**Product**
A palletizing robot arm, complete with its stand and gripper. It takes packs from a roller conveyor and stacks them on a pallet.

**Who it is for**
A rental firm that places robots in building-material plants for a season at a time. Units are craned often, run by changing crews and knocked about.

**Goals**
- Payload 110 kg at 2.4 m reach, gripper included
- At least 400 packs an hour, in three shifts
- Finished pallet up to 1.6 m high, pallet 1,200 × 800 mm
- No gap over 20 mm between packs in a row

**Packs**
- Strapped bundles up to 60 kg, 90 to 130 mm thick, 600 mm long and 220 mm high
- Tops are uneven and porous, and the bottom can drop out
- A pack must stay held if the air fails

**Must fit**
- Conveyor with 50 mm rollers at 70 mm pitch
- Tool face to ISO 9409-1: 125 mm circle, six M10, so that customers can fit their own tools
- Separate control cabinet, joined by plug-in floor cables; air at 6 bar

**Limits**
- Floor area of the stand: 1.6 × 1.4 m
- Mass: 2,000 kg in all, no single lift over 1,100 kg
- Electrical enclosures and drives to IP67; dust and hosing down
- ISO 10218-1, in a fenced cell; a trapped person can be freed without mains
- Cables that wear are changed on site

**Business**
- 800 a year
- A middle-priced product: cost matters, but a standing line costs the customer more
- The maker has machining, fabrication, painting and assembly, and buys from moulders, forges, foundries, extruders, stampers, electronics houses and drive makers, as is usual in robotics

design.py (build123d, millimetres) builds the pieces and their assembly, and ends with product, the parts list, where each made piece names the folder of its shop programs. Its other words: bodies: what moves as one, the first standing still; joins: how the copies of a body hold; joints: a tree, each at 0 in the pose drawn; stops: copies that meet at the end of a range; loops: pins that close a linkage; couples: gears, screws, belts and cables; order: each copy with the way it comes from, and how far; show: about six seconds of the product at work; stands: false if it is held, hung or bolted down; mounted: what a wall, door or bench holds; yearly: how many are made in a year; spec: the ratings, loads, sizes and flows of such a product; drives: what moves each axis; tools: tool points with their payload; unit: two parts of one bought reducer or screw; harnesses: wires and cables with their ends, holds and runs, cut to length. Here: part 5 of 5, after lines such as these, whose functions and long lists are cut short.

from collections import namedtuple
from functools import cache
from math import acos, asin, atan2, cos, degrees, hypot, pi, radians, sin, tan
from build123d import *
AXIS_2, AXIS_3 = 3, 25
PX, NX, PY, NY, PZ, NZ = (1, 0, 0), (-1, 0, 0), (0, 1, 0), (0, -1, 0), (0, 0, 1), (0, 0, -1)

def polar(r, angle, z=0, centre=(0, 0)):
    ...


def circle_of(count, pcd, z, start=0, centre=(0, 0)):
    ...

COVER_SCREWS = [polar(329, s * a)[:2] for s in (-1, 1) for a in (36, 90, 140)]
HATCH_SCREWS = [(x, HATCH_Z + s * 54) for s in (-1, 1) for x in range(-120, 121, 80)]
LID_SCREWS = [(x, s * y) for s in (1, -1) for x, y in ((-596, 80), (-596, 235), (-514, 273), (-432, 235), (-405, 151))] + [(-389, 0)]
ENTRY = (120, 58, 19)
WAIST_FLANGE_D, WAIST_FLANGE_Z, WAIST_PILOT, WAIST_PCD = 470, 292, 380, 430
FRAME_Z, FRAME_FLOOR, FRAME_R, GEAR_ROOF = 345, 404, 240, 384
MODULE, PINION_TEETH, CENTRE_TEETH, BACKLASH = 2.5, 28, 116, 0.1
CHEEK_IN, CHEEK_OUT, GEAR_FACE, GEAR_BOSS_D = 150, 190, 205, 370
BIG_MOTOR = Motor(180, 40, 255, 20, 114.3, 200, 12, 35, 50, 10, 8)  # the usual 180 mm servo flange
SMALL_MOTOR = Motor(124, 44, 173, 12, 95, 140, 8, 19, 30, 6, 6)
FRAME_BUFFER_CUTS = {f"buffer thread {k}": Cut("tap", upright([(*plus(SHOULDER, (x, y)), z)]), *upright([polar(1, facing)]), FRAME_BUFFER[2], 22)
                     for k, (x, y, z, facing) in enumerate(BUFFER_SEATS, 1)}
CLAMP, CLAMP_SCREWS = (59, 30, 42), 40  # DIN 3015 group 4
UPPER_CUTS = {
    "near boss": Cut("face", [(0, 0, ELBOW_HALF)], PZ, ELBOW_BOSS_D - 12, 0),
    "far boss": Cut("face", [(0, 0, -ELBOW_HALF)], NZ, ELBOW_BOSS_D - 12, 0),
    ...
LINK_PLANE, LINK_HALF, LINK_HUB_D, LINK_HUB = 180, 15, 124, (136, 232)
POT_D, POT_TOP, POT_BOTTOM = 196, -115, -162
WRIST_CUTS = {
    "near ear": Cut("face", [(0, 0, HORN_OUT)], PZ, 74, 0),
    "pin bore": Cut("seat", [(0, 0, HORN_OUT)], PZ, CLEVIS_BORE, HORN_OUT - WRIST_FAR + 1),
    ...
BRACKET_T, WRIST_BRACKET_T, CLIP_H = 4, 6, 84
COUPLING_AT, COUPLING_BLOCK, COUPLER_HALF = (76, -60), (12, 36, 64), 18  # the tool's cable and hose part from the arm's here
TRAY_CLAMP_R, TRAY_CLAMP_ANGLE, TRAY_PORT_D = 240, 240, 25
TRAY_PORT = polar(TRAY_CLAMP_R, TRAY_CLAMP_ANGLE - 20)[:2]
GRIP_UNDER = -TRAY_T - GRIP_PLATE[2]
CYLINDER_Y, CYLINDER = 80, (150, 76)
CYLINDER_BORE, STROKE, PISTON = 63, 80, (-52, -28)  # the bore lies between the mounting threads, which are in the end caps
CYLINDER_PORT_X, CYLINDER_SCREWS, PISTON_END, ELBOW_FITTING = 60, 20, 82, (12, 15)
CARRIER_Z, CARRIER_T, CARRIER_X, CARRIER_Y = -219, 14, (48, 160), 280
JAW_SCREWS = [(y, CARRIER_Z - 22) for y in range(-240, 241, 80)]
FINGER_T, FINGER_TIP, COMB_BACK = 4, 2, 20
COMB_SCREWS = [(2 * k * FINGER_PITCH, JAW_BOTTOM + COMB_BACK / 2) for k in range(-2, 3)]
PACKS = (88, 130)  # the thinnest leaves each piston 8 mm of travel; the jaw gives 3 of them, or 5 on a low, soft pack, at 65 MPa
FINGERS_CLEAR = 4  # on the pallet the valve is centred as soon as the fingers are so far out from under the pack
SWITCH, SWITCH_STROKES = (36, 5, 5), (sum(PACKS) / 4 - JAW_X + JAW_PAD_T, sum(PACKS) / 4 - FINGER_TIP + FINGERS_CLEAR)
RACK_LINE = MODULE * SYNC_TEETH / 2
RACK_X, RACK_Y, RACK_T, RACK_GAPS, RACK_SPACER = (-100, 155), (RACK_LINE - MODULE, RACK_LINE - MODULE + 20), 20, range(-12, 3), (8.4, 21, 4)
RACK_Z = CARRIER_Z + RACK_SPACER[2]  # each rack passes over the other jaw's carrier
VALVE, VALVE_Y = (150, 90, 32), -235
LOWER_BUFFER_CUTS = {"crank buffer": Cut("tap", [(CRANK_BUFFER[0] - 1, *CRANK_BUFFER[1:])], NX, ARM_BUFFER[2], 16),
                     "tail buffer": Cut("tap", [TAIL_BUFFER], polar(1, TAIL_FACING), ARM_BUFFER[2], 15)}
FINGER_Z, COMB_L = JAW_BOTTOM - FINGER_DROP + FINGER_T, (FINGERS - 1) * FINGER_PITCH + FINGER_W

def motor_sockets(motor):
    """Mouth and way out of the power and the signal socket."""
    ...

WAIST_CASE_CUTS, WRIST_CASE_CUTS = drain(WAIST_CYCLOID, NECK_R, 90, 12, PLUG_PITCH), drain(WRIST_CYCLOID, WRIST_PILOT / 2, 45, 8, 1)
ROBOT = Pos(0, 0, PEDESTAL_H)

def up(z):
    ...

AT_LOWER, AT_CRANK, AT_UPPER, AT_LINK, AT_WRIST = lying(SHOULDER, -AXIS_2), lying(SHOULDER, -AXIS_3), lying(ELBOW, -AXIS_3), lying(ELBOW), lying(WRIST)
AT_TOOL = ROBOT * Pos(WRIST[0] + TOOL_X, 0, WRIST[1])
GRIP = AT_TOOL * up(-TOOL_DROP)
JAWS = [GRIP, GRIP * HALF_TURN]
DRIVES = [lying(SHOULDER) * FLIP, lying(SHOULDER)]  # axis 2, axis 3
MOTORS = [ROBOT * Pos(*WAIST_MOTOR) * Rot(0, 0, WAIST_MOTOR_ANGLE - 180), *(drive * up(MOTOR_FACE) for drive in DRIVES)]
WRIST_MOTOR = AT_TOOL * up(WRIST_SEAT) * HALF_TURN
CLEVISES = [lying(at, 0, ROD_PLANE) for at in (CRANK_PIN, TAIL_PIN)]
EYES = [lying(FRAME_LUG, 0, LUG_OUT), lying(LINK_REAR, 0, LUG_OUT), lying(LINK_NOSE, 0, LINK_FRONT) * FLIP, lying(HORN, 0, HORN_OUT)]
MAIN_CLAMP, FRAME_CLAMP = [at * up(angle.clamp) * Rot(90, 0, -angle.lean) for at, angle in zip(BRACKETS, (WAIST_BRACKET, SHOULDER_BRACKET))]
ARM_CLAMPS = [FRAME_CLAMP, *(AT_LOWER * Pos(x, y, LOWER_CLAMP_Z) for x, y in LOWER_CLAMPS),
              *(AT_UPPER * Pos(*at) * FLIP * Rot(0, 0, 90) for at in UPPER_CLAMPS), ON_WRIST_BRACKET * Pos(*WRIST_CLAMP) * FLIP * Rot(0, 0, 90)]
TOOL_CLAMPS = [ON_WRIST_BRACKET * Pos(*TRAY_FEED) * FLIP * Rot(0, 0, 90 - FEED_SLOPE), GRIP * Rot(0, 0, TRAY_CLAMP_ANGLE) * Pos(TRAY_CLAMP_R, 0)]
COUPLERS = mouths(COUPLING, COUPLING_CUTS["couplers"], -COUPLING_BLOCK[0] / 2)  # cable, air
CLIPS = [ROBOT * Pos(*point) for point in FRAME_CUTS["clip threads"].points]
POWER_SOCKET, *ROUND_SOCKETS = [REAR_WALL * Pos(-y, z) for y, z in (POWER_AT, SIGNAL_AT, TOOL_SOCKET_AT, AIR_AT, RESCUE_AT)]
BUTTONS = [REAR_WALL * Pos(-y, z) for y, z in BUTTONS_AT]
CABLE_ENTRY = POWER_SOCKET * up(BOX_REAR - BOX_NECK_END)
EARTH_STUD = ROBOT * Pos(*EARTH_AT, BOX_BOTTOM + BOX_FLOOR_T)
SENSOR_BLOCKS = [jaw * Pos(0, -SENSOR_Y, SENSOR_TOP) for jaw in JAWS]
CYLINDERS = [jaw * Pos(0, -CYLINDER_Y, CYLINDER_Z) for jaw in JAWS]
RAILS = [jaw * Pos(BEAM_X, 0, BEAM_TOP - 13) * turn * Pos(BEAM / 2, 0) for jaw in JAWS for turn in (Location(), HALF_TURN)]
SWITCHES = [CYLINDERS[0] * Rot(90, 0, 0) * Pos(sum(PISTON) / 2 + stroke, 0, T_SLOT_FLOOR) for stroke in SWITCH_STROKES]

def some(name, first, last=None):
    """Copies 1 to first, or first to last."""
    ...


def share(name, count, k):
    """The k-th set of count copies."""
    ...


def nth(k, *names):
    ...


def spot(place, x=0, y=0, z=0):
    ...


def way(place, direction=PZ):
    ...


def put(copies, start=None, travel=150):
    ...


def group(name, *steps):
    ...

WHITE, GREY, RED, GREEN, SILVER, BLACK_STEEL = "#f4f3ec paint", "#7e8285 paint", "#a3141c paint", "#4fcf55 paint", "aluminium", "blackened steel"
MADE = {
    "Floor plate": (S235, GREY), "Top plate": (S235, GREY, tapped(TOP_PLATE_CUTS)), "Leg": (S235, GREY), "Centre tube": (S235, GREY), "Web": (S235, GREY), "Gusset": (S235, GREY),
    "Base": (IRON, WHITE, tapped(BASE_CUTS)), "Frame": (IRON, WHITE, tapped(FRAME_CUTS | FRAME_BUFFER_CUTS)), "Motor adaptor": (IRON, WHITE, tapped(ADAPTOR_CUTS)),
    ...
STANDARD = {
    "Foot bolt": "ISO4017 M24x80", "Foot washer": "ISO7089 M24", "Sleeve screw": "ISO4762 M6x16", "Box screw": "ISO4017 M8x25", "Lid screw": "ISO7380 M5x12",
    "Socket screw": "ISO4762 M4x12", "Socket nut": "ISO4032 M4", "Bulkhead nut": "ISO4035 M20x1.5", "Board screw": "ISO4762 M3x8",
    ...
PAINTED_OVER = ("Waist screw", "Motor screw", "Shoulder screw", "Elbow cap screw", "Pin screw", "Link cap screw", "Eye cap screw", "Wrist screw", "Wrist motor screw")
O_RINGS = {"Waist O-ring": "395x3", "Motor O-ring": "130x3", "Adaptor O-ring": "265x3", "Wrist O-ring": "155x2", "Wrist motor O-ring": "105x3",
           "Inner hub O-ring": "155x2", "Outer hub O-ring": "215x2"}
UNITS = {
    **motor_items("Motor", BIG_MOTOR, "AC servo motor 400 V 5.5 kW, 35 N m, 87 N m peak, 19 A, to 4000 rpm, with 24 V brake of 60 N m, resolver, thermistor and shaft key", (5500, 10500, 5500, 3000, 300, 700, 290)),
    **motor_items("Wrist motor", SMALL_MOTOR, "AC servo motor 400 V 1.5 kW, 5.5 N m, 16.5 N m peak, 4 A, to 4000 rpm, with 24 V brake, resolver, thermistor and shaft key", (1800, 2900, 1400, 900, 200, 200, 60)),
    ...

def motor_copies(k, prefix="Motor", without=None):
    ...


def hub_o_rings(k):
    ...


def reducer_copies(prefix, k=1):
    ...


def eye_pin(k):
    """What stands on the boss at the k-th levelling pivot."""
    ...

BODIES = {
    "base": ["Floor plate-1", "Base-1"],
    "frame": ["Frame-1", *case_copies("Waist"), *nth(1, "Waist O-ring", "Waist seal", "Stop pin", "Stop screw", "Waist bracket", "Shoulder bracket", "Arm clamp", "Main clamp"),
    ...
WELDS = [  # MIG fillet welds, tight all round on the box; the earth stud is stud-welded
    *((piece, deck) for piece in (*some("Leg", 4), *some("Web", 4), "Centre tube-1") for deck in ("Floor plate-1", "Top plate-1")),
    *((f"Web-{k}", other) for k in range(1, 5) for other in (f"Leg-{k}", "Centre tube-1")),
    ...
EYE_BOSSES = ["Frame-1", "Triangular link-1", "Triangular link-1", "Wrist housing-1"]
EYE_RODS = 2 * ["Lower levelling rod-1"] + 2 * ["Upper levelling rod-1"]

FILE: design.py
PRESSED = [
    *((standoff, "Box floor-1") for standoff in some("Standoff", 6)),  # clinched: the sheet flows under their heads
    ("Waist seal-1", "Frame-1"), ("Hub pin-1", "Crank-1"), ("Hub bearing outer-1", "Lower arm-1"),
    *((journal, "Lower arm-1") for journal in nth(1, "Far journal", "Near journal")),
    *((copy, "Upper arm-1") for copy in (*some("Elbow bearing outer", 2), *some("Elbow seal", 2), *some("Fork bearing outer", 2), *some("Fork seal", 2), "Rod pin-2")),
    *((copy, "Drive rod-1") for copy in some("Rod bearing outer", 2)), ("Rod pin-1", "Crank-1"),
    ("Wrist housing-1", "Wrist pin-1"), ("Sync pin-1", "Base-1"), ("Pinion bush-1", "Jaw pinion-1"), *((pin, "Top plate-1") for pin in nth(1, "Foot dowel", "Diamond dowel")),
    *zip(some("Reducer dowel", 8), nth(1, "Base", "Frame", "Frame", "Frame", "Lower arm", "Crank", "Wrist housing", "Tool flange")),
    *((copy, "Triangular link-1") for copy in some("Link bearing outer", 2)),
    *((eye_pin(k)[0], boss) for k, boss in enumerate(EYE_BOSSES, 1)),
    *((f"Eye bearing outer-{k}", bar) for k, bar in enumerate(EYE_RODS, 1)),
    *((copy, "Gripper plate-1") for copy in nth(1, "Tool pilot", "Tool dowel")), *((bush, f"Guide block-{k}") for k in (1, 2) for bush in share("Guide bush", 4, k)),
    *zip(some("Guide rod", 4), some("Rod holder", 4)),
]


def hinge(name, on, moves, place, axis=PY, **more):
    return {"name": name, "type": "hinge", "on": on, "moves": moves, "at": spot(place), "axis": axis, **more}


# The controller keeps axis 3 within 65 degrees of axis 2, and the gripper out of a zone round the pedestal. The elbow's range is
# what its two buffers allow, and axis 3 runs its whole range with the lower arm leaning forward
FOLD = (-71, 69)
JOINTS = [
    hinge("axis 1", "base", "frame", ROBOT * up(WAIST_FLANGE_Z), PZ, range=[-165, 165]),
    hinge("axis 2", "frame", "lower arm", AT_LOWER * up(-CHEEK_OUT), range=[-40 - AXIS_2, 85 - AXIS_2]),
    hinge("axis 3", "frame", "crank", AT_CRANK * up(CHEEK_OUT), range=[-20 - AXIS_3, 120 - AXIS_3], after={"axis 2": 51 - AXIS_2}),
    hinge("elbow", "lower arm", "upper arm", AT_UPPER, range=[end + AXIS_2 - AXIS_3 for end in FOLD]),
    hinge("crank pin", "crank", "drive rod", CLEVISES[0]),
    hinge("frame pin", "frame", "lower rod", EYES[0] * up(20)),
    hinge("link pivot", "lower arm", "link", AT_LINK * up(LINK_PLANE)),
    hinge("link pin", "link", "upper rod", EYES[2] * up(20)),
    hinge("wrist pivot", "upper arm", "wrist", AT_WRIST),
    hinge("axis 4", "wrist", "tool", AT_TOOL * up(POT_BOTTOM - 20), PZ, range=[-300, 300]),
    hinge("centre gear", "frame", "centre gear", ROBOT * up(FRAME_Z + 20), PZ),
    hinge("rotor 1", "frame", "rotor 1", MOTORS[0], PZ),
    hinge("rotor 2", "frame", "rotor 2", MOTORS[1]),
    hinge("rotor 3", "frame", "rotor 3", MOTORS[2]),
    hinge("rotor 4", "wrist", "rotor 4", WRIST_MOTOR, PZ),
    hinge("jaw pinion", "tool", "jaw pinion", GRIP * up(RACK_Z + RACK_T / 2), PZ),
    *({"name": name, "type": "slide", "on": "tool", "moves": name, "at": spot(place), "axis": way(place, PX), "range": [0, STROKE]} for name, place in zip(("front jaw", "rear jaw"), CYLINDERS)),
]

def bearing(name, k):
    return nth(k, f"{name} bearing inner", f"{name} bearing outer")


def shoulder_steps(k, side):
    return [group(f"reducer {k + 1}", put(reducer_copies("Shoulder", k)), put(hub_o_rings(k), way(DRIVES[k - 1], NZ))),
            put(f"@reducer {k + 1}", side), put(share("Hub screw", 9, k), side), put(f"Adaptor O-ring-{k}", side),
            put(f"Motor adaptor-{k}", side), put(share("Shoulder screw", 16, k), side), put(share("Oil plug", 2, k + 1), side), put(f"Motor O-ring-{k + 1}", side),
            group(f"motor {k + 1}", put(motor_copies(k + 1)), *(put(copy, way(DRIVES[k - 1], NZ)) for copy in nth(k, "Shoulder input gear", "Shoulder gear screw"))),
            put(f"@motor {k + 1}", side), put(share("Motor screw", 4, k + 1), side, 320)]


def frame_buffer_step(k):
    return put(f"Frame buffer-{k}", way(ROBOT, FRAME_BUFFER_CUTS[f"buffer thread {k}"].up), 50)


def eye_steps(k):
    return [put(copy, way(EYES[k - 1]), 28) for copy in nth(k, "Eye nut", "Eye cap", "Eye cap screw")]


def rod_group(name, bar, pivots):
    return group(name, put(bar), *(step for k in pivots for step in (put(bearing("Eye", k), way(EYES[k - 1])), put(f"Eye circlip-{k}", way(EYES[k - 1])), put(f"Eye spacer-{k}", way(EYES[k - 1], NZ)))))


def beam_group(k):
    rails = [step for n in (2 * k - 1, 2 * k) for step in (put(f"Rail-{n}", way(RAILS[n - 1], PX)), put(share("Rail screw", 4, n), way(RAILS[n - 1], PX)))]
    return group(f"beam {k}", put(f"Beam-{k}"), *rails, put(share("Post", 2, k), PZ), put(share("Lower post screw", 2, k), NZ))


def guide_steps(k):
    ahead, behind, end = (way(JAWS[k - 1], direction) for direction in (PX, NX, NY))
    return [group(f"guide {k}", put(f"Guide block-{k}"), put(share("Guide bush", 2, 2 * k - 1), ahead), put(share("Guide bush", 2, 2 * k), behind),
                  put(f"Sensor block-{k}", end), put(share("Sensor block screw", 2, k), end)),
            put(f"@guide {k}", NZ), put(share("Block screw", 4, k), PZ), put(nth(k, "Cylinder", "Piston"), PZ), put(share("Cylinder screw", 4, k), NZ), put(f"Push rod-{k}", ahead)]


def jaw_steps(k):
    ahead, behind = way(JAWS[k - 1], PX), way(JAWS[k - 1], NX)
    rods = [step for n in (2 * k - 1, 2 * k) for step in (group(f"guide rod {n}", put(f"Rod holder-{n}"), put(f"Guide rod-{n}", behind)), put(f"@guide rod {n}", PZ))]
    return [group(f"jaw {k}", put(f"Jaw carrier-{k}"), put(f"Clamp plate-{k}", behind), put(share("Jaw screw", len(JAW_SCREWS), k), behind), put(f"Jaw pad-{k}", behind),
                  put(f"Finger comb-{k}", ahead), put(share("Comb screw", len(COMB_SCREWS), k), ahead), *rods, put(f"Jaw lug-{k}", PZ), put(share("Upright screw", 12, k), NZ),
                  put(share("Rack washer", 2, k), PZ), put(f"Jaw rack-{k}", PZ), put(share("Rack screw", 2, k), NZ)),
            put(f"@jaw {k}", ahead, 340), put(f"Push rod screw-{k}", ahead)]


ROBOT_STEPS = [
    put("Frame-1"), put("Reducer dowel-2", NZ), put("Reducer dowel-3", PY), put("Reducer dowel-4", NY), put("Waist seal-1", NZ), put("Waist O-ring-1", NZ), put([*reducer_copies("Waist"), "Centre gear-1"], NZ),
    put(some("Waist screw", 16), NZ), put("Oil plug-9", PY), put("Stop pin-1", NZ), put("Stop screw-1", PZ),
    group("base", put("Base-1"), put(nth(1, "Reducer dowel", "Sync pin"), PZ)), put("@base", NZ),
    put(some("Base screw", 12), NZ, 300), put("Cable sleeve-1", NZ, 420), put(some("Sleeve washer", 4), NZ, 250), put(some("Sleeve screw", 4), NZ, 250),
    group("box", put("Box floor-1"), put("Earth stud-1", PZ), put("Box wall-1", PZ), put(some("Box neck", 2), PZ), put("Box flange-1", PX), put("Box rim-1", PZ), put(some("Standoff", 6), NZ),
          put(nth(1, "Power socket", "Signal socket", "Tool socket", "Air inlet", "Rescue socket"), NX), put(some("Socket screw", 4), NX), put(some("Socket nut", 4), PX, 25), put(some("Bulkhead nut", 4), PX, 25),
          put(some("Brake button", 4), NX), put(some("Button nut", 4), PX, 25), put("Earth nut-1", PZ, 200),
          {"put": ["Cable entry-1"], "path": [[-50, 0, 0], [0, 0, 200]]}, put(some("Entry screw", 4), NX, 40), put("Measuring board-1", PZ, 200), put(some("Board screw", 6), PZ, 200)),
    put("@box", NX), put(some("Box screw", 4), NX, 30),
    put(some("Oil plug", 2), PZ), *map(frame_buffer_step, (1, 3, 4)), put("Long pin-1", PY), put(some("Cable clip", 2), PZ),
    group("waist clamp", put("Waist bracket-1"), put("Main clamp-1", PY), put(share("Clamp screw", 2, 1), NY)), put("@waist clamp", PZ),
    group("shoulder clamp", put("Shoulder bracket-1"), put("Arm clamp-1", NY), put(share("Clamp screw", 2, 2), PY)), put("@shoulder clamp", PZ), put(some("Bracket screw", 4), PZ),
    put("Motor O-ring-1", PZ), group("waist motor", put(motor_copies(1)), *(put(copy, NZ) for copy in nth(1, "Waist pinion", "Pinion screw"))),
    {"put": ["@waist motor"], "path": [[0, 0, 80], [-300, 0, 0]]}, put(some("Motor screw", 4), PZ, 320),
    group("lower arm", put("Lower arm-1"), put(some("Arm clamp", 2, 3), NY, 200), put(some("Lower clamp screw", 4), PY), put("Reducer dowel-5", PY),
          *(put(copy, way(AT_LOWER, cut.up)) for copy, cut in zip(nth(1, "Buffer", "Tail buffer"), LOWER_BUFFER_CUTS.values())),
          put(bearing("Hub", 1), NY), put("Fork circlip-3", NY), group("crank", put("Crank-1"), put(["Hub pin-1", "Reducer dowel-6"], NY)), put("@crank", NY)),
    put("@lower arm", PZ, 500), *shoulder_steps(1, PY), frame_buffer_step(2), *shoulder_steps(2, NY),
    group("upper arm", put("Upper arm-1"), {"put": ["Arm clamp-4"], "path": [way(AT_UPPER, move) for move in ((0, 0, -13), (-130, 0, 0), (0, -250, 0))]}, put(some("Inner clamp screw", 2), NY),
          put("Arm clamp-5", PY), put(some("Outer clamp screw", 2), NY, 200), put("Grease nipple-1", way(AT_UPPER, UPPER_CUTS["nipple thread"].up)),
          *(step for k, side in ((1, PY), (2, NY)) for step in (put(bearing("Elbow", k), side), put(f"Elbow seal-{k}", side))),
          put(bearing("Fork", 1), PY), put("Fork seal-1", PY), put("Fork spacer-1", NY), put(bearing("Fork", 2), NY), put("Fork seal-2", NY)),
    put("@upper arm", PZ, 300), put("Far journal-1", PY), put("Elbow spacer-1", NY, 200), put("Near journal-1", NY), put("Tie rod-1", NY, 400), put("Tie nut-1", PY), put("Tie nut-2", NY),
    put("Journal nut-1", PY), put("Journal nut-2", NY), put("Elbow cap-1", PY), put(some("Elbow cap screw", 3), PY),
    group("drive rod", put("Drive rod-1"), put(bearing("Rod", 1), NY), put(bearing("Rod", 2), NY), put(some("Fork circlip", 2), NY),
          put(some("Thrust washer", 2), NY), put(some("Thrust washer", 3, 4), PY)),
    put("@drive rod", NX, 250), put(some("Rod pin", 2), NY, 300), put(some("Pin sleeve", 2), PY), put(some("Pin screw", 2), PY),
    group("wrist", put("Wrist housing-1"), put("Reducer dowel-7", NZ), put("Wrist O-ring-1", NZ), put(reducer_copies("Wrist"), NZ), put(some("Wrist screw", 8), NZ),
          put("Drain plug-1", way(AT_TOOL, WRIST_CASE_CUTS["drain"].up)),
          group("flange", put("Tool flange-1"), put("Reducer dowel-8", PZ)), put("@flange", NZ), put(some("Flange screw", 6), NZ), put("Wrist motor O-ring-1", PZ),
          group("motor 4", put(motor_copies(1, "Wrist motor")), put("Wrist input gear-1", NZ), put("Wrist gear screw-1", NZ)), put("@motor 4", PZ, 400), put(some("Wrist motor screw", 4), PZ, 400),
          put("Oil plug-7", PX), put("Oil plug-8", way(AT_WRIST, WRIST_CUTS["level plug"].up)),
          group("wrist clamps", put("Wrist bracket-1"), put(["Arm clamp-6", "Tool clamp-1"], PY), put(some("Clamp screw", 5, 8), NY),
                put("Coupling block-1", PY), put(some("Coupling screw", 2), NY), put(nth(1, "Cable coupler", "Air coupler"), NX)),
          put("@wrist clamps", PY), put(some("Wrist bracket screw", 2), PY)),
    put("@wrist", PX, 200), put("Wrist pin-1", NY, 200), put("Pin sleeve-3", PY), put("Pin screw-3", PY),
    group("link", put("Triangular link-1"), put("Long pin-2", PY), put(bearing("Link", 1), PY), put("Link spacer-1", NY), put(bearing("Link", 2), NY)),
    put("@link", NY), put("Link nut-1", NY), put("Link cap-1", NY), put(some("Link cap screw", 4), NY),
    rod_group("lower rod", "Lower levelling rod-1", (1, 2)), put("@lower rod", NY), *eye_steps(1), *eye_steps(2),
    rod_group("upper rod", "Upper levelling rod-1", (3, 4)), put("@upper rod", PZ, 200), put("Short pin-1", NY), put("Short pin-2", PY, 90), *eye_steps(3), *eye_steps(4),
    group("tray", put("Gripper plate-1"), put(nth(1, "Tool pilot", "Tool dowel"), PZ), put("Valve block-1", NZ), put(some("Valve screw", 4), NZ), put("Hose tray-1", PZ),
          put("Tool clamp-2", PZ), put(some("Clamp screw", 9, 10), NZ), put("Tray grommet-1", PZ)),
    put("@tray", NZ), put(some("Tool screw", 6), NZ),
    group("gripper", beam_group(1), put("@beam 1"), beam_group(2), put("@beam 2", NX), *guide_steps(1), *guide_steps(2), put("Product sensor-1", PZ),
          put("Cylinder switch-1", NX), put("Cylinder switch-2", PX), put(some("Switch screw", 2), NY, 30),
          put("Pinion bridge-1", NZ), put(some("Bridge screw", 2), PZ), *jaw_steps(1), *jaw_steps(2),
          group("pinion", put("Jaw pinion-1"), put("Pinion bush-1", NZ)), {"put": ["@pinion"], "path": [[0, 0, -60], [0, -400, 0]]}, put("Pivot screw-1", NZ, 380)),
    put("@gripper", NZ), put(some("Upper post screw", 4), PZ),
    put("Lid gasket-1", PZ), put(some("Lid spacer", len(LID_SCREWS)), PZ), put("Box lid-1", PZ), put(some("Lid screw", len(LID_SCREWS)), PZ),
    put("Cover liner-1", NZ), put("Base cover-1", NZ), put(some("Cover screw", len(COVER_SCREWS)), NZ),
    put("Hatch cover-1", PY), put(some("Hatch screw", len(HATCH_SCREWS)), PY),
]
ORDER = [
    group("pedestal", put("Floor plate-1"), put("Centre tube-1", PZ), put(some("Web", 4), PZ, 600), put(some("Leg", 4), PZ, 600), put(some("Gusset", 8), PZ, 600), put("Top plate-1", PZ),
          put(nth(1, "Foot dowel", "Diamond dowel"), PZ)),
    put("@pedestal"),
    group("robot", *ROBOT_STEPS), put("@robot", PZ), put(some("Foot washer", 4), PZ),
    *({"put": share("Foot bolt", 2, k), "path": [[0, 0, 100], [0, side, 0]]} for k, side in ((1, 500), (2, -500))),
]

# ---------------------------------------------------------------- wiring
# The controller stands in its own cabinet; its floor cables and the air line end at the box behind the base.
#   Motor power   3 x 400 V from the cabinet's four drives, by the power socket: 18 A (45 A peak) to motor 1, 13 A (40 A) to motors 2 and 3, 4 A (12 A) to motor 4.
#                 An emergency stop opens the cabinet's two contactors and drops RELEASE, so that all brakes close.
#   Earth         from the power socket to each motor, whose bare flange earths the frame or the wrist, and to the stud in the box, which is bolted bare to the base.
#   Screens       all eight are bonded all round in the cable entry and in their motor plugs. They end on the power socket's screen frame, or by pin 11 and the board's standoffs on the box.
#   +24V, 0.2 A   from the cabinet, by the signal socket to J1: feeds the measuring circuit through 0.5 A, and reaches no brake.
#   RELEASE       24 V, 3.3 A from the cabinet's brake relay to J1: through diodes and 1.5 A fuses to J2 to J5 and the brakes (0.9 A each, 0.5 A at axis 4).
#   MANUAL        24 V, 3.3 A to J1, which stays on in an emergency stop: through a diode, J6 and a held button to that axis's brake. The board reads each brake's voltage back.
#   RESCUE        24 V, 3.3 A from any battery or supply, by the rescue socket to J7: through 5 A and a diode to the same buttons and to the measuring circuit, without cabinet or mains.
#   +12V, 0.2 A   from U1, or 9 V from the battery: excites the resolvers and reads them, by J2 to J5, so that turns are counted without mains; RS-485 to the cabinet.
#   Thermistors   in series through the feedback cables and the board, from PTC0 to PTC4, to the cabinet's input.
#   Tool 24 V     1 A from the cabinet's I/O, by the tool socket, the coupler on the wrist and the tool cable to the valve block: two solenoids, pressure switch, two cylinder switches, product sensor.
#                 The robot swings only with GRIPPED and PRESSURE, and lifts off the pallet only with OPENED.
#                 In the push that ends a row it is empty, and comes and goes with its jaws shut.
#   Air, 6 bar    from the inlet by the coupler on the wrist to the valve block, and on to both ends of each cylinder.
LINK_NETS = ["RELEASE", "PTC0", "PTC4", "+24V", "GND", "GND", "RS485_A", "RS485_B", "GND", "MANUAL"]
TOOL_NETS = ["TOOL_24V", "TOOL_0V", "OPEN", "CLOSE", "GRIPPED", "OPENED", "PRODUCT", "PRESSURE"]
RESCUE_NETS = ["RESCUE", "GND"]
POWER_PINS = {"U": "1", "V": "2", "W": "6", "PE": "3", "SCREEN": "5"}  # six-pole servo plug: the third contact leads, and is bonded to the shell
COLOURS = ["white", "brown", "green", "yellow", "grey", "pink", "blue", "red", "black", "violet"]  # DIN 47100


def feedback_nets(k):
    """Five twisted pairs: excitation, sine, cosine, thermistor, brake."""
    return ["EXC_A", "EXC_B", f"SIN{k}", f"SIN{k}_RET", f"COS{k}", f"COS{k}_RET", f"PTC{k - 1}", f"PTC{k}", "GND", f"BRAKE{k}"]


def end(copy, by, place, point, out, **more):
    return {"on": copy, "by": by, "at": spot(place, *point), "out": way(place, out), **more}


def hold(copy, place, height=CLAMP[2] / 2):
    return {"by": copy, "at": spot(place, z=height), "along": way(place, PY)}


def via(place, *points):
    return [spot(place, *point) for point in points]


def sleeved(*run):
    return {"via": list(run), "cover": "white braid"}


def motor_ends(k):
    copy, place, motor, plug = (f"Motor housing-{k}", MOTORS[k - 1], BIG_MOTOR, "M23") if k < 4 else ("Wrist motor housing-1", WRIST_MOTOR, SMALL_MOTOR, "M17")
    return {f"{name}{k}": end(copy, f"{plug} {poles}", place, *socket) for name, poles, socket in zip(("power", "feedback"), (6, 12), motor_sockets(motor))} | {
        f"board{k}": {"board": "Measuring board-1", "ref": f"J{k + 1}"}}


def motor_cables(k):
    size, amps = {1: ("4", 18), 4: ("0.75", 4)}.get(k, ("2.5", 13))
    phases = [[f"{phase}{k}", str(4 * k - 4 + n), POWER_PINS[phase], colour, amps] for n, (phase, colour) in enumerate(zip("UVW", ("brown", "black", "grey")), 1)]
    return [{"kind": f"4x{size} PTFE screened torsion robot cable", "from": "power", "to": f"power{k}", "cores": [*phases, ["PE", str(4 * k), POWER_PINS["PE"], "green-yellow"], ["SCREEN", str(17 + k), POWER_PINS["SCREEN"], "drain"]]},
            {"kind": "10x0.25 twisted-pair screened torsion robot cable", "from": f"board{k}", "to": f"feedback{k}",
             "cores": [*([net, str(n), str(n), COLOURS[n - 1], 0.9 if n > 8 else 0.02] for n, net in enumerate(feedback_nets(k), 1)), ["SCREEN", "11", "11", "drain"]]}]


VALVE_AT = GRIP * Pos(0, VALVE_Y, GRIP_UNDER - VALVE[2] / 2)
# The tool's cable and hose lie in the tray in a spiral of corrugated conduit, which closes on the flange and opens toward the rim as axis 4 turns. Its turns stay side by side on the floor.
TRAY_LOOP = [polar(135, 90, 52), polar(117, 45, 24), *(polar(100 + 5 * k, -40 * k, 14) for k in range(29)), polar(235, TRAY_CLAMP_ANGLE + 35, 16)]
# In the base the cables lie in a braid, on the acetal liner, in a spiral of one turn round axis 1, which winds and unwinds with the waist.
# The harness comes with all its plugs. It is renewed on the standing robot, through box and hatch: the entry, the clamps and the clips all part in two.
BASE_LOOP = [(-320, 15, 65), (-235, 110, 50), (-105, 220, 42), (55, 220, 42), (160, 100, 42), (168, -40, 42), (100, -170, 42), (-30, -205, 46), (-135, -135, 62),
             (-125, -30, 100), (-40, 10, 160), (0, 0, 270)]
TOOL_CABLE = {"kind": "8x0.25 torsion robot cable", "cores": [[net, str(n), str(n), COLOURS[n - 1], 0.3] for n, net in enumerate(TOOL_NETS, 1)]}
TOOL_HOSE = {"kind": "PU hose 8x5", "d": 8}
ARM_HARNESS = {
    "name": "Arm", "after": "Tool screw-6",
    "ends": {
        "earth": end("Earth stud-1", "ring M6", EARTH_STUD, (0, 0, 4), PY, row=PZ),
        "power": end("Power socket-1", "screw", POWER_SOCKET, (0, 0, -16), NZ,
                     pins={str(4 * k + n + 1): spot(POWER_SOCKET, 12 * k - 18, 7 * n - 10.5, -16) for k in range(4) for n in range(4)} | {"17": spot(POWER_SOCKET, 32, 0, -16)}
                     | {str(18 + n): spot(POWER_SOCKET, -32, 7 * n - 10.5, -16) for n in range(4)}),
        "tool": end("Tool socket-1", "solder", ROUND_SOCKETS[1], (0, 0, -16), NZ, pins={str(n): spot(ROUND_SOCKETS[1], *at) for n, at in enumerate(circle_of(len(TOOL_NETS), 12, -16), 1)}),
        "air": end("Air inlet-1", "fitting", ROUND_SOCKETS[2], (0, 0, -16), NZ),
        **{name: plug for k in (1, 2, 3, 4) for name, plug in motor_ends(k).items()},
        "coupler": end("Cable coupler-1", "M12 8", COUPLERS[0], (0, 0, -COUPLER_HALF), NZ),
        "air coupler": end("Air coupler-1", "fitting", COUPLERS[1], (0, 0, -COUPLER_HALF), NZ),
    },
    "holds": {
        "box": {"by": "Cable entry-1", "at": spot(CABLE_ENTRY, z=ENTRY[2] / 2), "along": PX}, "waist": hold("Main clamp-1", MAIN_CLAMP),
        "near clip": hold("Cable clip-1", CLIPS[0], CLIP_H), "far clip": hold("Cable clip-2", CLIPS[1], CLIP_H),
        **{f"arm {k}": hold(f"Arm clamp-{k}", place) for k, place in enumerate(ARM_CLAMPS, 1)},
    },
    "runs": [
        ["power", 166, "box"], ["power", 135, "earth"], ["tool", 195, "box"], ["air", 200, "box"],
        *([f"board{k}", length, *via(ROBOT, (-550, y, z), (-520, 30, 90)), "box"] for k, length, y, z in ((1, 255, 70, 95), (2, 295, 95, 100), (3, 340, 125, 105), (4, 380, 155, 110))),
        sleeved("box", 1750, *via(ROBOT, *BASE_LOOP), "waist"),
        ["waist", 405, *via(ROBOT, (-50, 28, 530), (-110, 50, 470), (-160, 75, 420)), "power1"],
        ["waist", 345, *via(ROBOT, (-45, 5, 515), (-98, 12, 475), (-148, 38, 440)), "feedback1"],
        *(run for k, clip, s, length in ((2, "far clip", 1, 350), (3, "near clip", -1, 335)) for run in (
            sleeved("waist", length, *via(ROBOT, (65, -15, 500), (185, 25 * s - 5, 485)), clip),
            *(sleeved(clip, 385, *via(ROBOT, (245, 200 * s, 495), (255, 320 * s, 570)), f"{name}{k}") for name in ("power", "feedback")))),
        sleeved("waist", 190, *via(ROBOT, (50, 38, 492)), "arm 1", 776, *via(AT_LOWER, (-25, -110, -67), (10, 0, -67), (45, 200, -60)), "arm 2", 152, "arm 3",
                650, *via(AT_LOWER, (35, 850, -10)), *via(AT_UPPER, (45, 30, 0), (130, 90, 10)), "arm 4", 525, *via(AT_UPPER, (480, 70, 0), (620, 56, -55)), "arm 5",
                435, *via(AT_UPPER, (900, 20, -115), (1025, 10, -125)), "arm 6"),
        ["arm 6", 93, "power4"], ["arm 6", 93, "feedback4"],
        *(["arm 6", length, *via(AT_WRIST, (x, -25, z)), name] for name, length, x, z in (("coupler", 170, 172, -140), ("air coupler", 175, 152, -150))),
    ],
    "wires": [["PE", "power.17", "earth.1", "4 mm2 green-yellow"]],
    "cables": [
        *(cable for k in (1, 2, 3, 4) for cable in motor_cables(k)),
        TOOL_CABLE | {"from": "tool", "to": "coupler"}, TOOL_HOSE | {"from": "air", "to": "air coupler"},
    ],
}
TOOL_HARNESS = {  # the loop in the tray wears first, and is renewed by itself
    "name": "Tool", "after": "Tool screw-6",
    "ends": {
        "coupler": end("Cable coupler-1", "M12 8", COUPLERS[0], (0, 0, COUPLER_HALF), PZ, keyed="pins on the arm's side, sockets on the tool's"),
        "air coupler": end("Air coupler-1", "fitting", COUPLERS[1], (0, 0, COUPLER_HALF), PZ),
        "valve": end("Valve block-1", "M12 8", VALVE_AT, (13, VALVE[1] / 2, 0), PY),
        "valve air": end("Valve block-1", "fitting", VALVE_AT, (-12, VALVE[1] / 2, -6), PY),
    },
    "holds": {"feed": hold("Tool clamp-1", TOOL_CLAMPS[0]), "tray": hold("Tool clamp-2", TOOL_CLAMPS[1])},
    "runs": [
        *([name, length, *via(AT_WRIST, (x, -92, z), (60, -128, -135)), "feed"] for name, length, x, z in (("coupler", 230, -18, -136), ("air coupler", 215, 10, -152))),
        {"via": ["feed", 4120, *via(GRIP, *TRAY_LOOP), "tray"], "cover": "white conduit 20"},
        *(["tray", length, *via(GRIP, (*TRAY_PORT, -2), (-170, -105, -35), (-70, y, -35)), name] for name, length, y in (("valve", 440, -70), ("valve air", 390, -85))),
    ],
    "cables": [TOOL_CABLE | {"from": "coupler", "to": "valve"}, TOOL_HOSE | {"from": "air coupler", "to": "valve air"}],
}
BOX_HARNESS = {
    "name": "Box", "after": "Tool screw-6",
    "ends": {"socket": end("Signal socket-1", "solder", ROUND_SOCKETS[0], (0, 0, -16), NZ, pins={str(n): spot(ROUND_SOCKETS[0], *at) for n, at in enumerate(circle_of(len(LINK_NETS), 13, -16), 1)}),
             "link": {"board": "Measuring board-1", "ref": "J1"}},
    "runs": [["socket", 145, "link"]],
    "wires": [[net, f"socket.{n}", f"link.{n}", f"AWG20 {COLOURS[n - 1]}", 3.4 if net in ("RELEASE", "MANUAL", "GND") else 0.2] for n, net in enumerate(LINK_NETS, 1)],
}
RESCUE_HARNESS = {
    "name": "Rescue", "after": "Tool screw-6",
    "ends": {"socket": end("Rescue socket-1", "solder", ROUND_SOCKETS[3], (0, 0, -16), NZ, pins={str(n): spot(ROUND_SOCKETS[3], *at) for n, at in enumerate(circle_of(2, 6, -16), 1)}),
             "plug": {"board": "Measuring board-1", "ref": "J7"}},
    "runs": [["socket", 230, "plug"]],
    "wires": [[net, f"socket.{n}", f"plug.{n}", f"AWG20 {colour}", 3.5] for n, net, colour in zip((1, 2), RESCUE_NETS, ("red", "black"))],
}
BUTTON_HARNESS = {
    "name": "Buttons", "after": "Tool screw-6",
    "ends": {"plug": {"board": "Measuring board-1", "ref": "J6"},
             **{f"button{k}": end(f"Brake button-{k}", "solder", place, (0, 0, -20), NZ, pins={"1": spot(place, -3, 0, -20), "2": spot(place, 3, 0, -20)}) for k, place in enumerate(BUTTONS, 1)}},
    "runs": [["plug", length, f"button{k}"] for k, length in enumerate((195, 180, 175, 178), 1)],
    "wires": [[net, f"plug.{pin}", f"button{k}.{n}", f"AWG22 {colour}", 0.9] for k in range(1, 5) for n, net, pin, colour in ((1, f"FEED{k}", k, COLOURS[k]), (2, "BUTTONS", k + 4, "red"))],
}
CYLINDER_PORTS = {"front open": (1, -1, -62, 110), "front close": (1, 1, 62, 110), "rear open": (2, -1, 46, 275), "rear close": (2, 1, -46, 275)}  # cylinder, its end, place on the valve block, length
GRIPPER_HARNESSES = [
    *({"name": f"Hose {name}", "runs": [["valve", length, "cylinder"]], "cables": [{"kind": "PU hose 6x4", "d": 6, "from": "valve", "to": "cylinder"}],
       "ends": {"valve": end("Valve block-1", "fitting", VALVE_AT, (x, VALVE[1] / 2, 0), PY),
                "cylinder": end(f"Cylinder-{k}", "fitting", CYLINDERS[k - 1], (s * CYLINDER_PORT_X, (-1) ** k * ELBOW_FITTING[0] / 2, CYLINDER[1] / 2 + 9), (NY, PY)[k - 1])}}
      for name, (k, s, x, length) in CYLINDER_PORTS.items()),
    *({"name": name, "runs": [["valve", length, "sensor"]], "cables": [{"kind": "3x0.14 cable", "from": "valve", "to": "sensor", "amps": 0.1}],
       "ends": {"valve": end("Valve block-1", "M8 3", VALVE_AT, (x, out[1] * VALVE[1] / 2, 0), out, keyed="by a numbered sleeve"), "sensor": sensor}} for name, x, out, length, sensor in (
        ("Grip switch", -31, PY, 90, end("Cylinder switch-1", "lead", SWITCHES[0], (3 - SWITCH[0] / 2, 0, SWITCH[2]), PZ)),
        ("Open switch", 31, PY, 95, end("Cylinder switch-2", "lead", SWITCHES[1], (3 - SWITCH[0] / 2, 0, SWITCH[2]), PZ)),
        ("Product sensor", -45, NY, 110, end("Product sensor-1", "lead", SENSOR_BLOCKS[0], (0, 0, 10), PZ)))),
]


def pose(waist, lower, upper, tool, seconds):
    return {"move": {"axis 1": waist, "axis 2": lower - AXIS_2, "axis 3": upper - AXIS_3, "axis 4": tool}, "seconds": seconds}


def jaws(opening):
    return {"move": {"front jaw": opening}, "seconds": 0.4}


product = {
    "name": "Four-axis palletizing robot, 110 kg, with pedestal and clamp gripper",
    "yearly": 800,
    "pieces": {
        **{name: {"folder": name.lower().replace(" ", "_"), **dict(zip(("material", "finish", "threads"), how))} for name, how in MADE.items()},
        **{name: {"bought": size, "finish": WHITE if name in PAINTED_OVER else "zinc steel"} for name, size in STANDARD.items()},
        **{name: {"bought": f"ORING {size}", "material": "rubber FKM"} for name, size in O_RINGS.items()},
        **UNITS,
    },
    "bodies": BODIES,
    "joins": [*([a, b, "weld"] for a, b in WELDS), *([a, b, "press"] for a, b in PRESSED), *([*nth(k, "Jaw pad", "Clamp plate"), "glue"] for k in (1, 2))],
    "joints": JOINTS,
    "stops": [{"joint": name, "at": end, "between": nth(k, "Piston", "Cylinder")} for k, name in ((1, "front jaw"), (2, "rear jaw")) for end in (0, STROKE)],
    "loops": [
        {"between": ["drive rod", "upper arm"], "at": spot(CLEVISES[1]), "axis": PY},
        {"between": ["lower rod", "link"], "at": spot(EYES[1], z=20), "axis": PY},
        {"between": ["upper rod", "wrist"], "at": spot(EYES[3], z=20), "axis": PY},
    ],
    "couples": [
        {"follows": "centre gear", "drive": "axis 1", "ratio": -35.61, "between": ["Centre gear-1", "Waist reducer carrier-1"], "unit": True},
        {"follows": "rotor 1", "drive": "centre gear", "ratio": -CENTRE_TEETH / PINION_TEETH, "between": ["Waist pinion-1", "Centre gear-1"]},
        {"follows": "rotor 2", "drive": "axis 2", "ratio": 171, "between": ["Shoulder input gear-1", "Shoulder reducer carrier-1"], "unit": True},
        {"follows": "rotor 3", "drive": "axis 3", "ratio": 171, "between": ["Shoulder input gear-2", "Shoulder reducer carrier-2"], "unit": True},
        {"follows": "rotor 4", "drive": "axis 4", "ratio": 57, "between": ["Wrist input gear-1", "Wrist reducer carrier-1"], "unit": True},
        {"follows": "jaw pinion", "drive": "front jaw", "ratio": -1 / radians(RACK_LINE), "between": ["Jaw pinion-1", "Jaw rack-1"]},
        {"follows": "rear jaw", "drive": "jaw pinion", "ratio": -radians(RACK_LINE), "between": ["Jaw rack-2", "Jaw pinion-1"]},
    ],
    # Motor torque x ratio x 0.8, and no more than the reducer bears; the jaws at 6 bar.
    # In the poses that the controller allows, weight and payload ask 2900 N m of axis 2 and 2050 N m of axis 3.
    "drives": [
        {"joint": "axis 1", "by": nth(1, "Motor stator", "Motor rotor"), "rated": 3136, "peak": 7840, "speed": 145, "brake": True},
        {"joint": "axis 2", "by": nth(2, "Motor stator", "Motor rotor"), "rated": 3136, "peak": 7840, "speed": 110, "brake": True},
        {"joint": "axis 3", "by": nth(3, "Motor stator", "Motor rotor"), "rated": 3136, "peak": 7840, "speed": 120, "brake": True},
        {"joint": "axis 4", "by": nth(1, "Wrist motor stator", "Wrist motor rotor"), "rated": 250, "peak": 750, "speed": 400, "brake": True},
        {"joint": "front jaw", "by": nth(1, "Cylinder", "Piston"), "rated": 1750, "peak": 1750, "speed": 250},
        {"joint": "rear jaw", "by": nth(2, "Cylinder", "Piston"), "rated": 1750, "peak": 1750, "speed": 250},
    ],
    # The gripper's 50 kg count as payload. It takes packs 88 to 130 mm thick, which stand on its fingers; these open to 164 mm.
    # A 60 kg pack pulls with 925 N at full reach and speed, and 1370 N in the hardest stop. Across the jaws the cylinders hold 3500 N; along them pads and fingers hold 1900 N, at a friction of 0.5 and 0.3.
    "tools": [{"on": "Tool flange-1", "at": spot(GRIP), "payload_kg": 110}],
    "order": ORDER,
    "harnesses": [ARM_HARNESS, TOOL_HARNESS, BOX_HARNESS, RESCUE_HARNESS, BUTTON_HARNESS, *GRIPPER_HARNESSES],
    "show": [jaws(STROKE), pose(-70, 25, 50, -70, 1.0), jaws(0), pose(-70, 5, 10, -70, 0.6), pose(95, 20, 0, 185, 1.6), pose(95, 58, 48, 185, 0.9),
             jaws(PACKS[1] / 2 - FINGER_TIP + FINGERS_CLEAR), pose(95, 25, 10, 185, 0.6), jaws(0),
             pose(95, 63, 41, 185, 0.9), pose(95, 60, 44.5, 185, 0.4), pose(95, 25, 10, 185, 0.6),  # the push that ends a row: down outside the last pack, 66 mm inward, and up
             pose(0, AXIS_2, AXIS_3, 0, 1.1)],
    "stands": False,
    "mounted": ["Floor plate-1"],  # anchored inside a fenced cell, which guards the links
    "spec": {
        "grams": 1700000,
        "ip": 67,
        "mates": [["Tool flange-1", "PCD 125"]],
        "loads": [{"on": "Tool flange-1", "newtons": 1080, "way": NZ, "at": spot(GRIP)},
                  *({"on": f"Finger comb-{k}", "newtons": 315, "way": NZ, "at": spot(jaw, CARRIER_X[0] - 15, 30, FINGER_Z)} for k, jaw in enumerate(JAWS, 1))],
    },
}
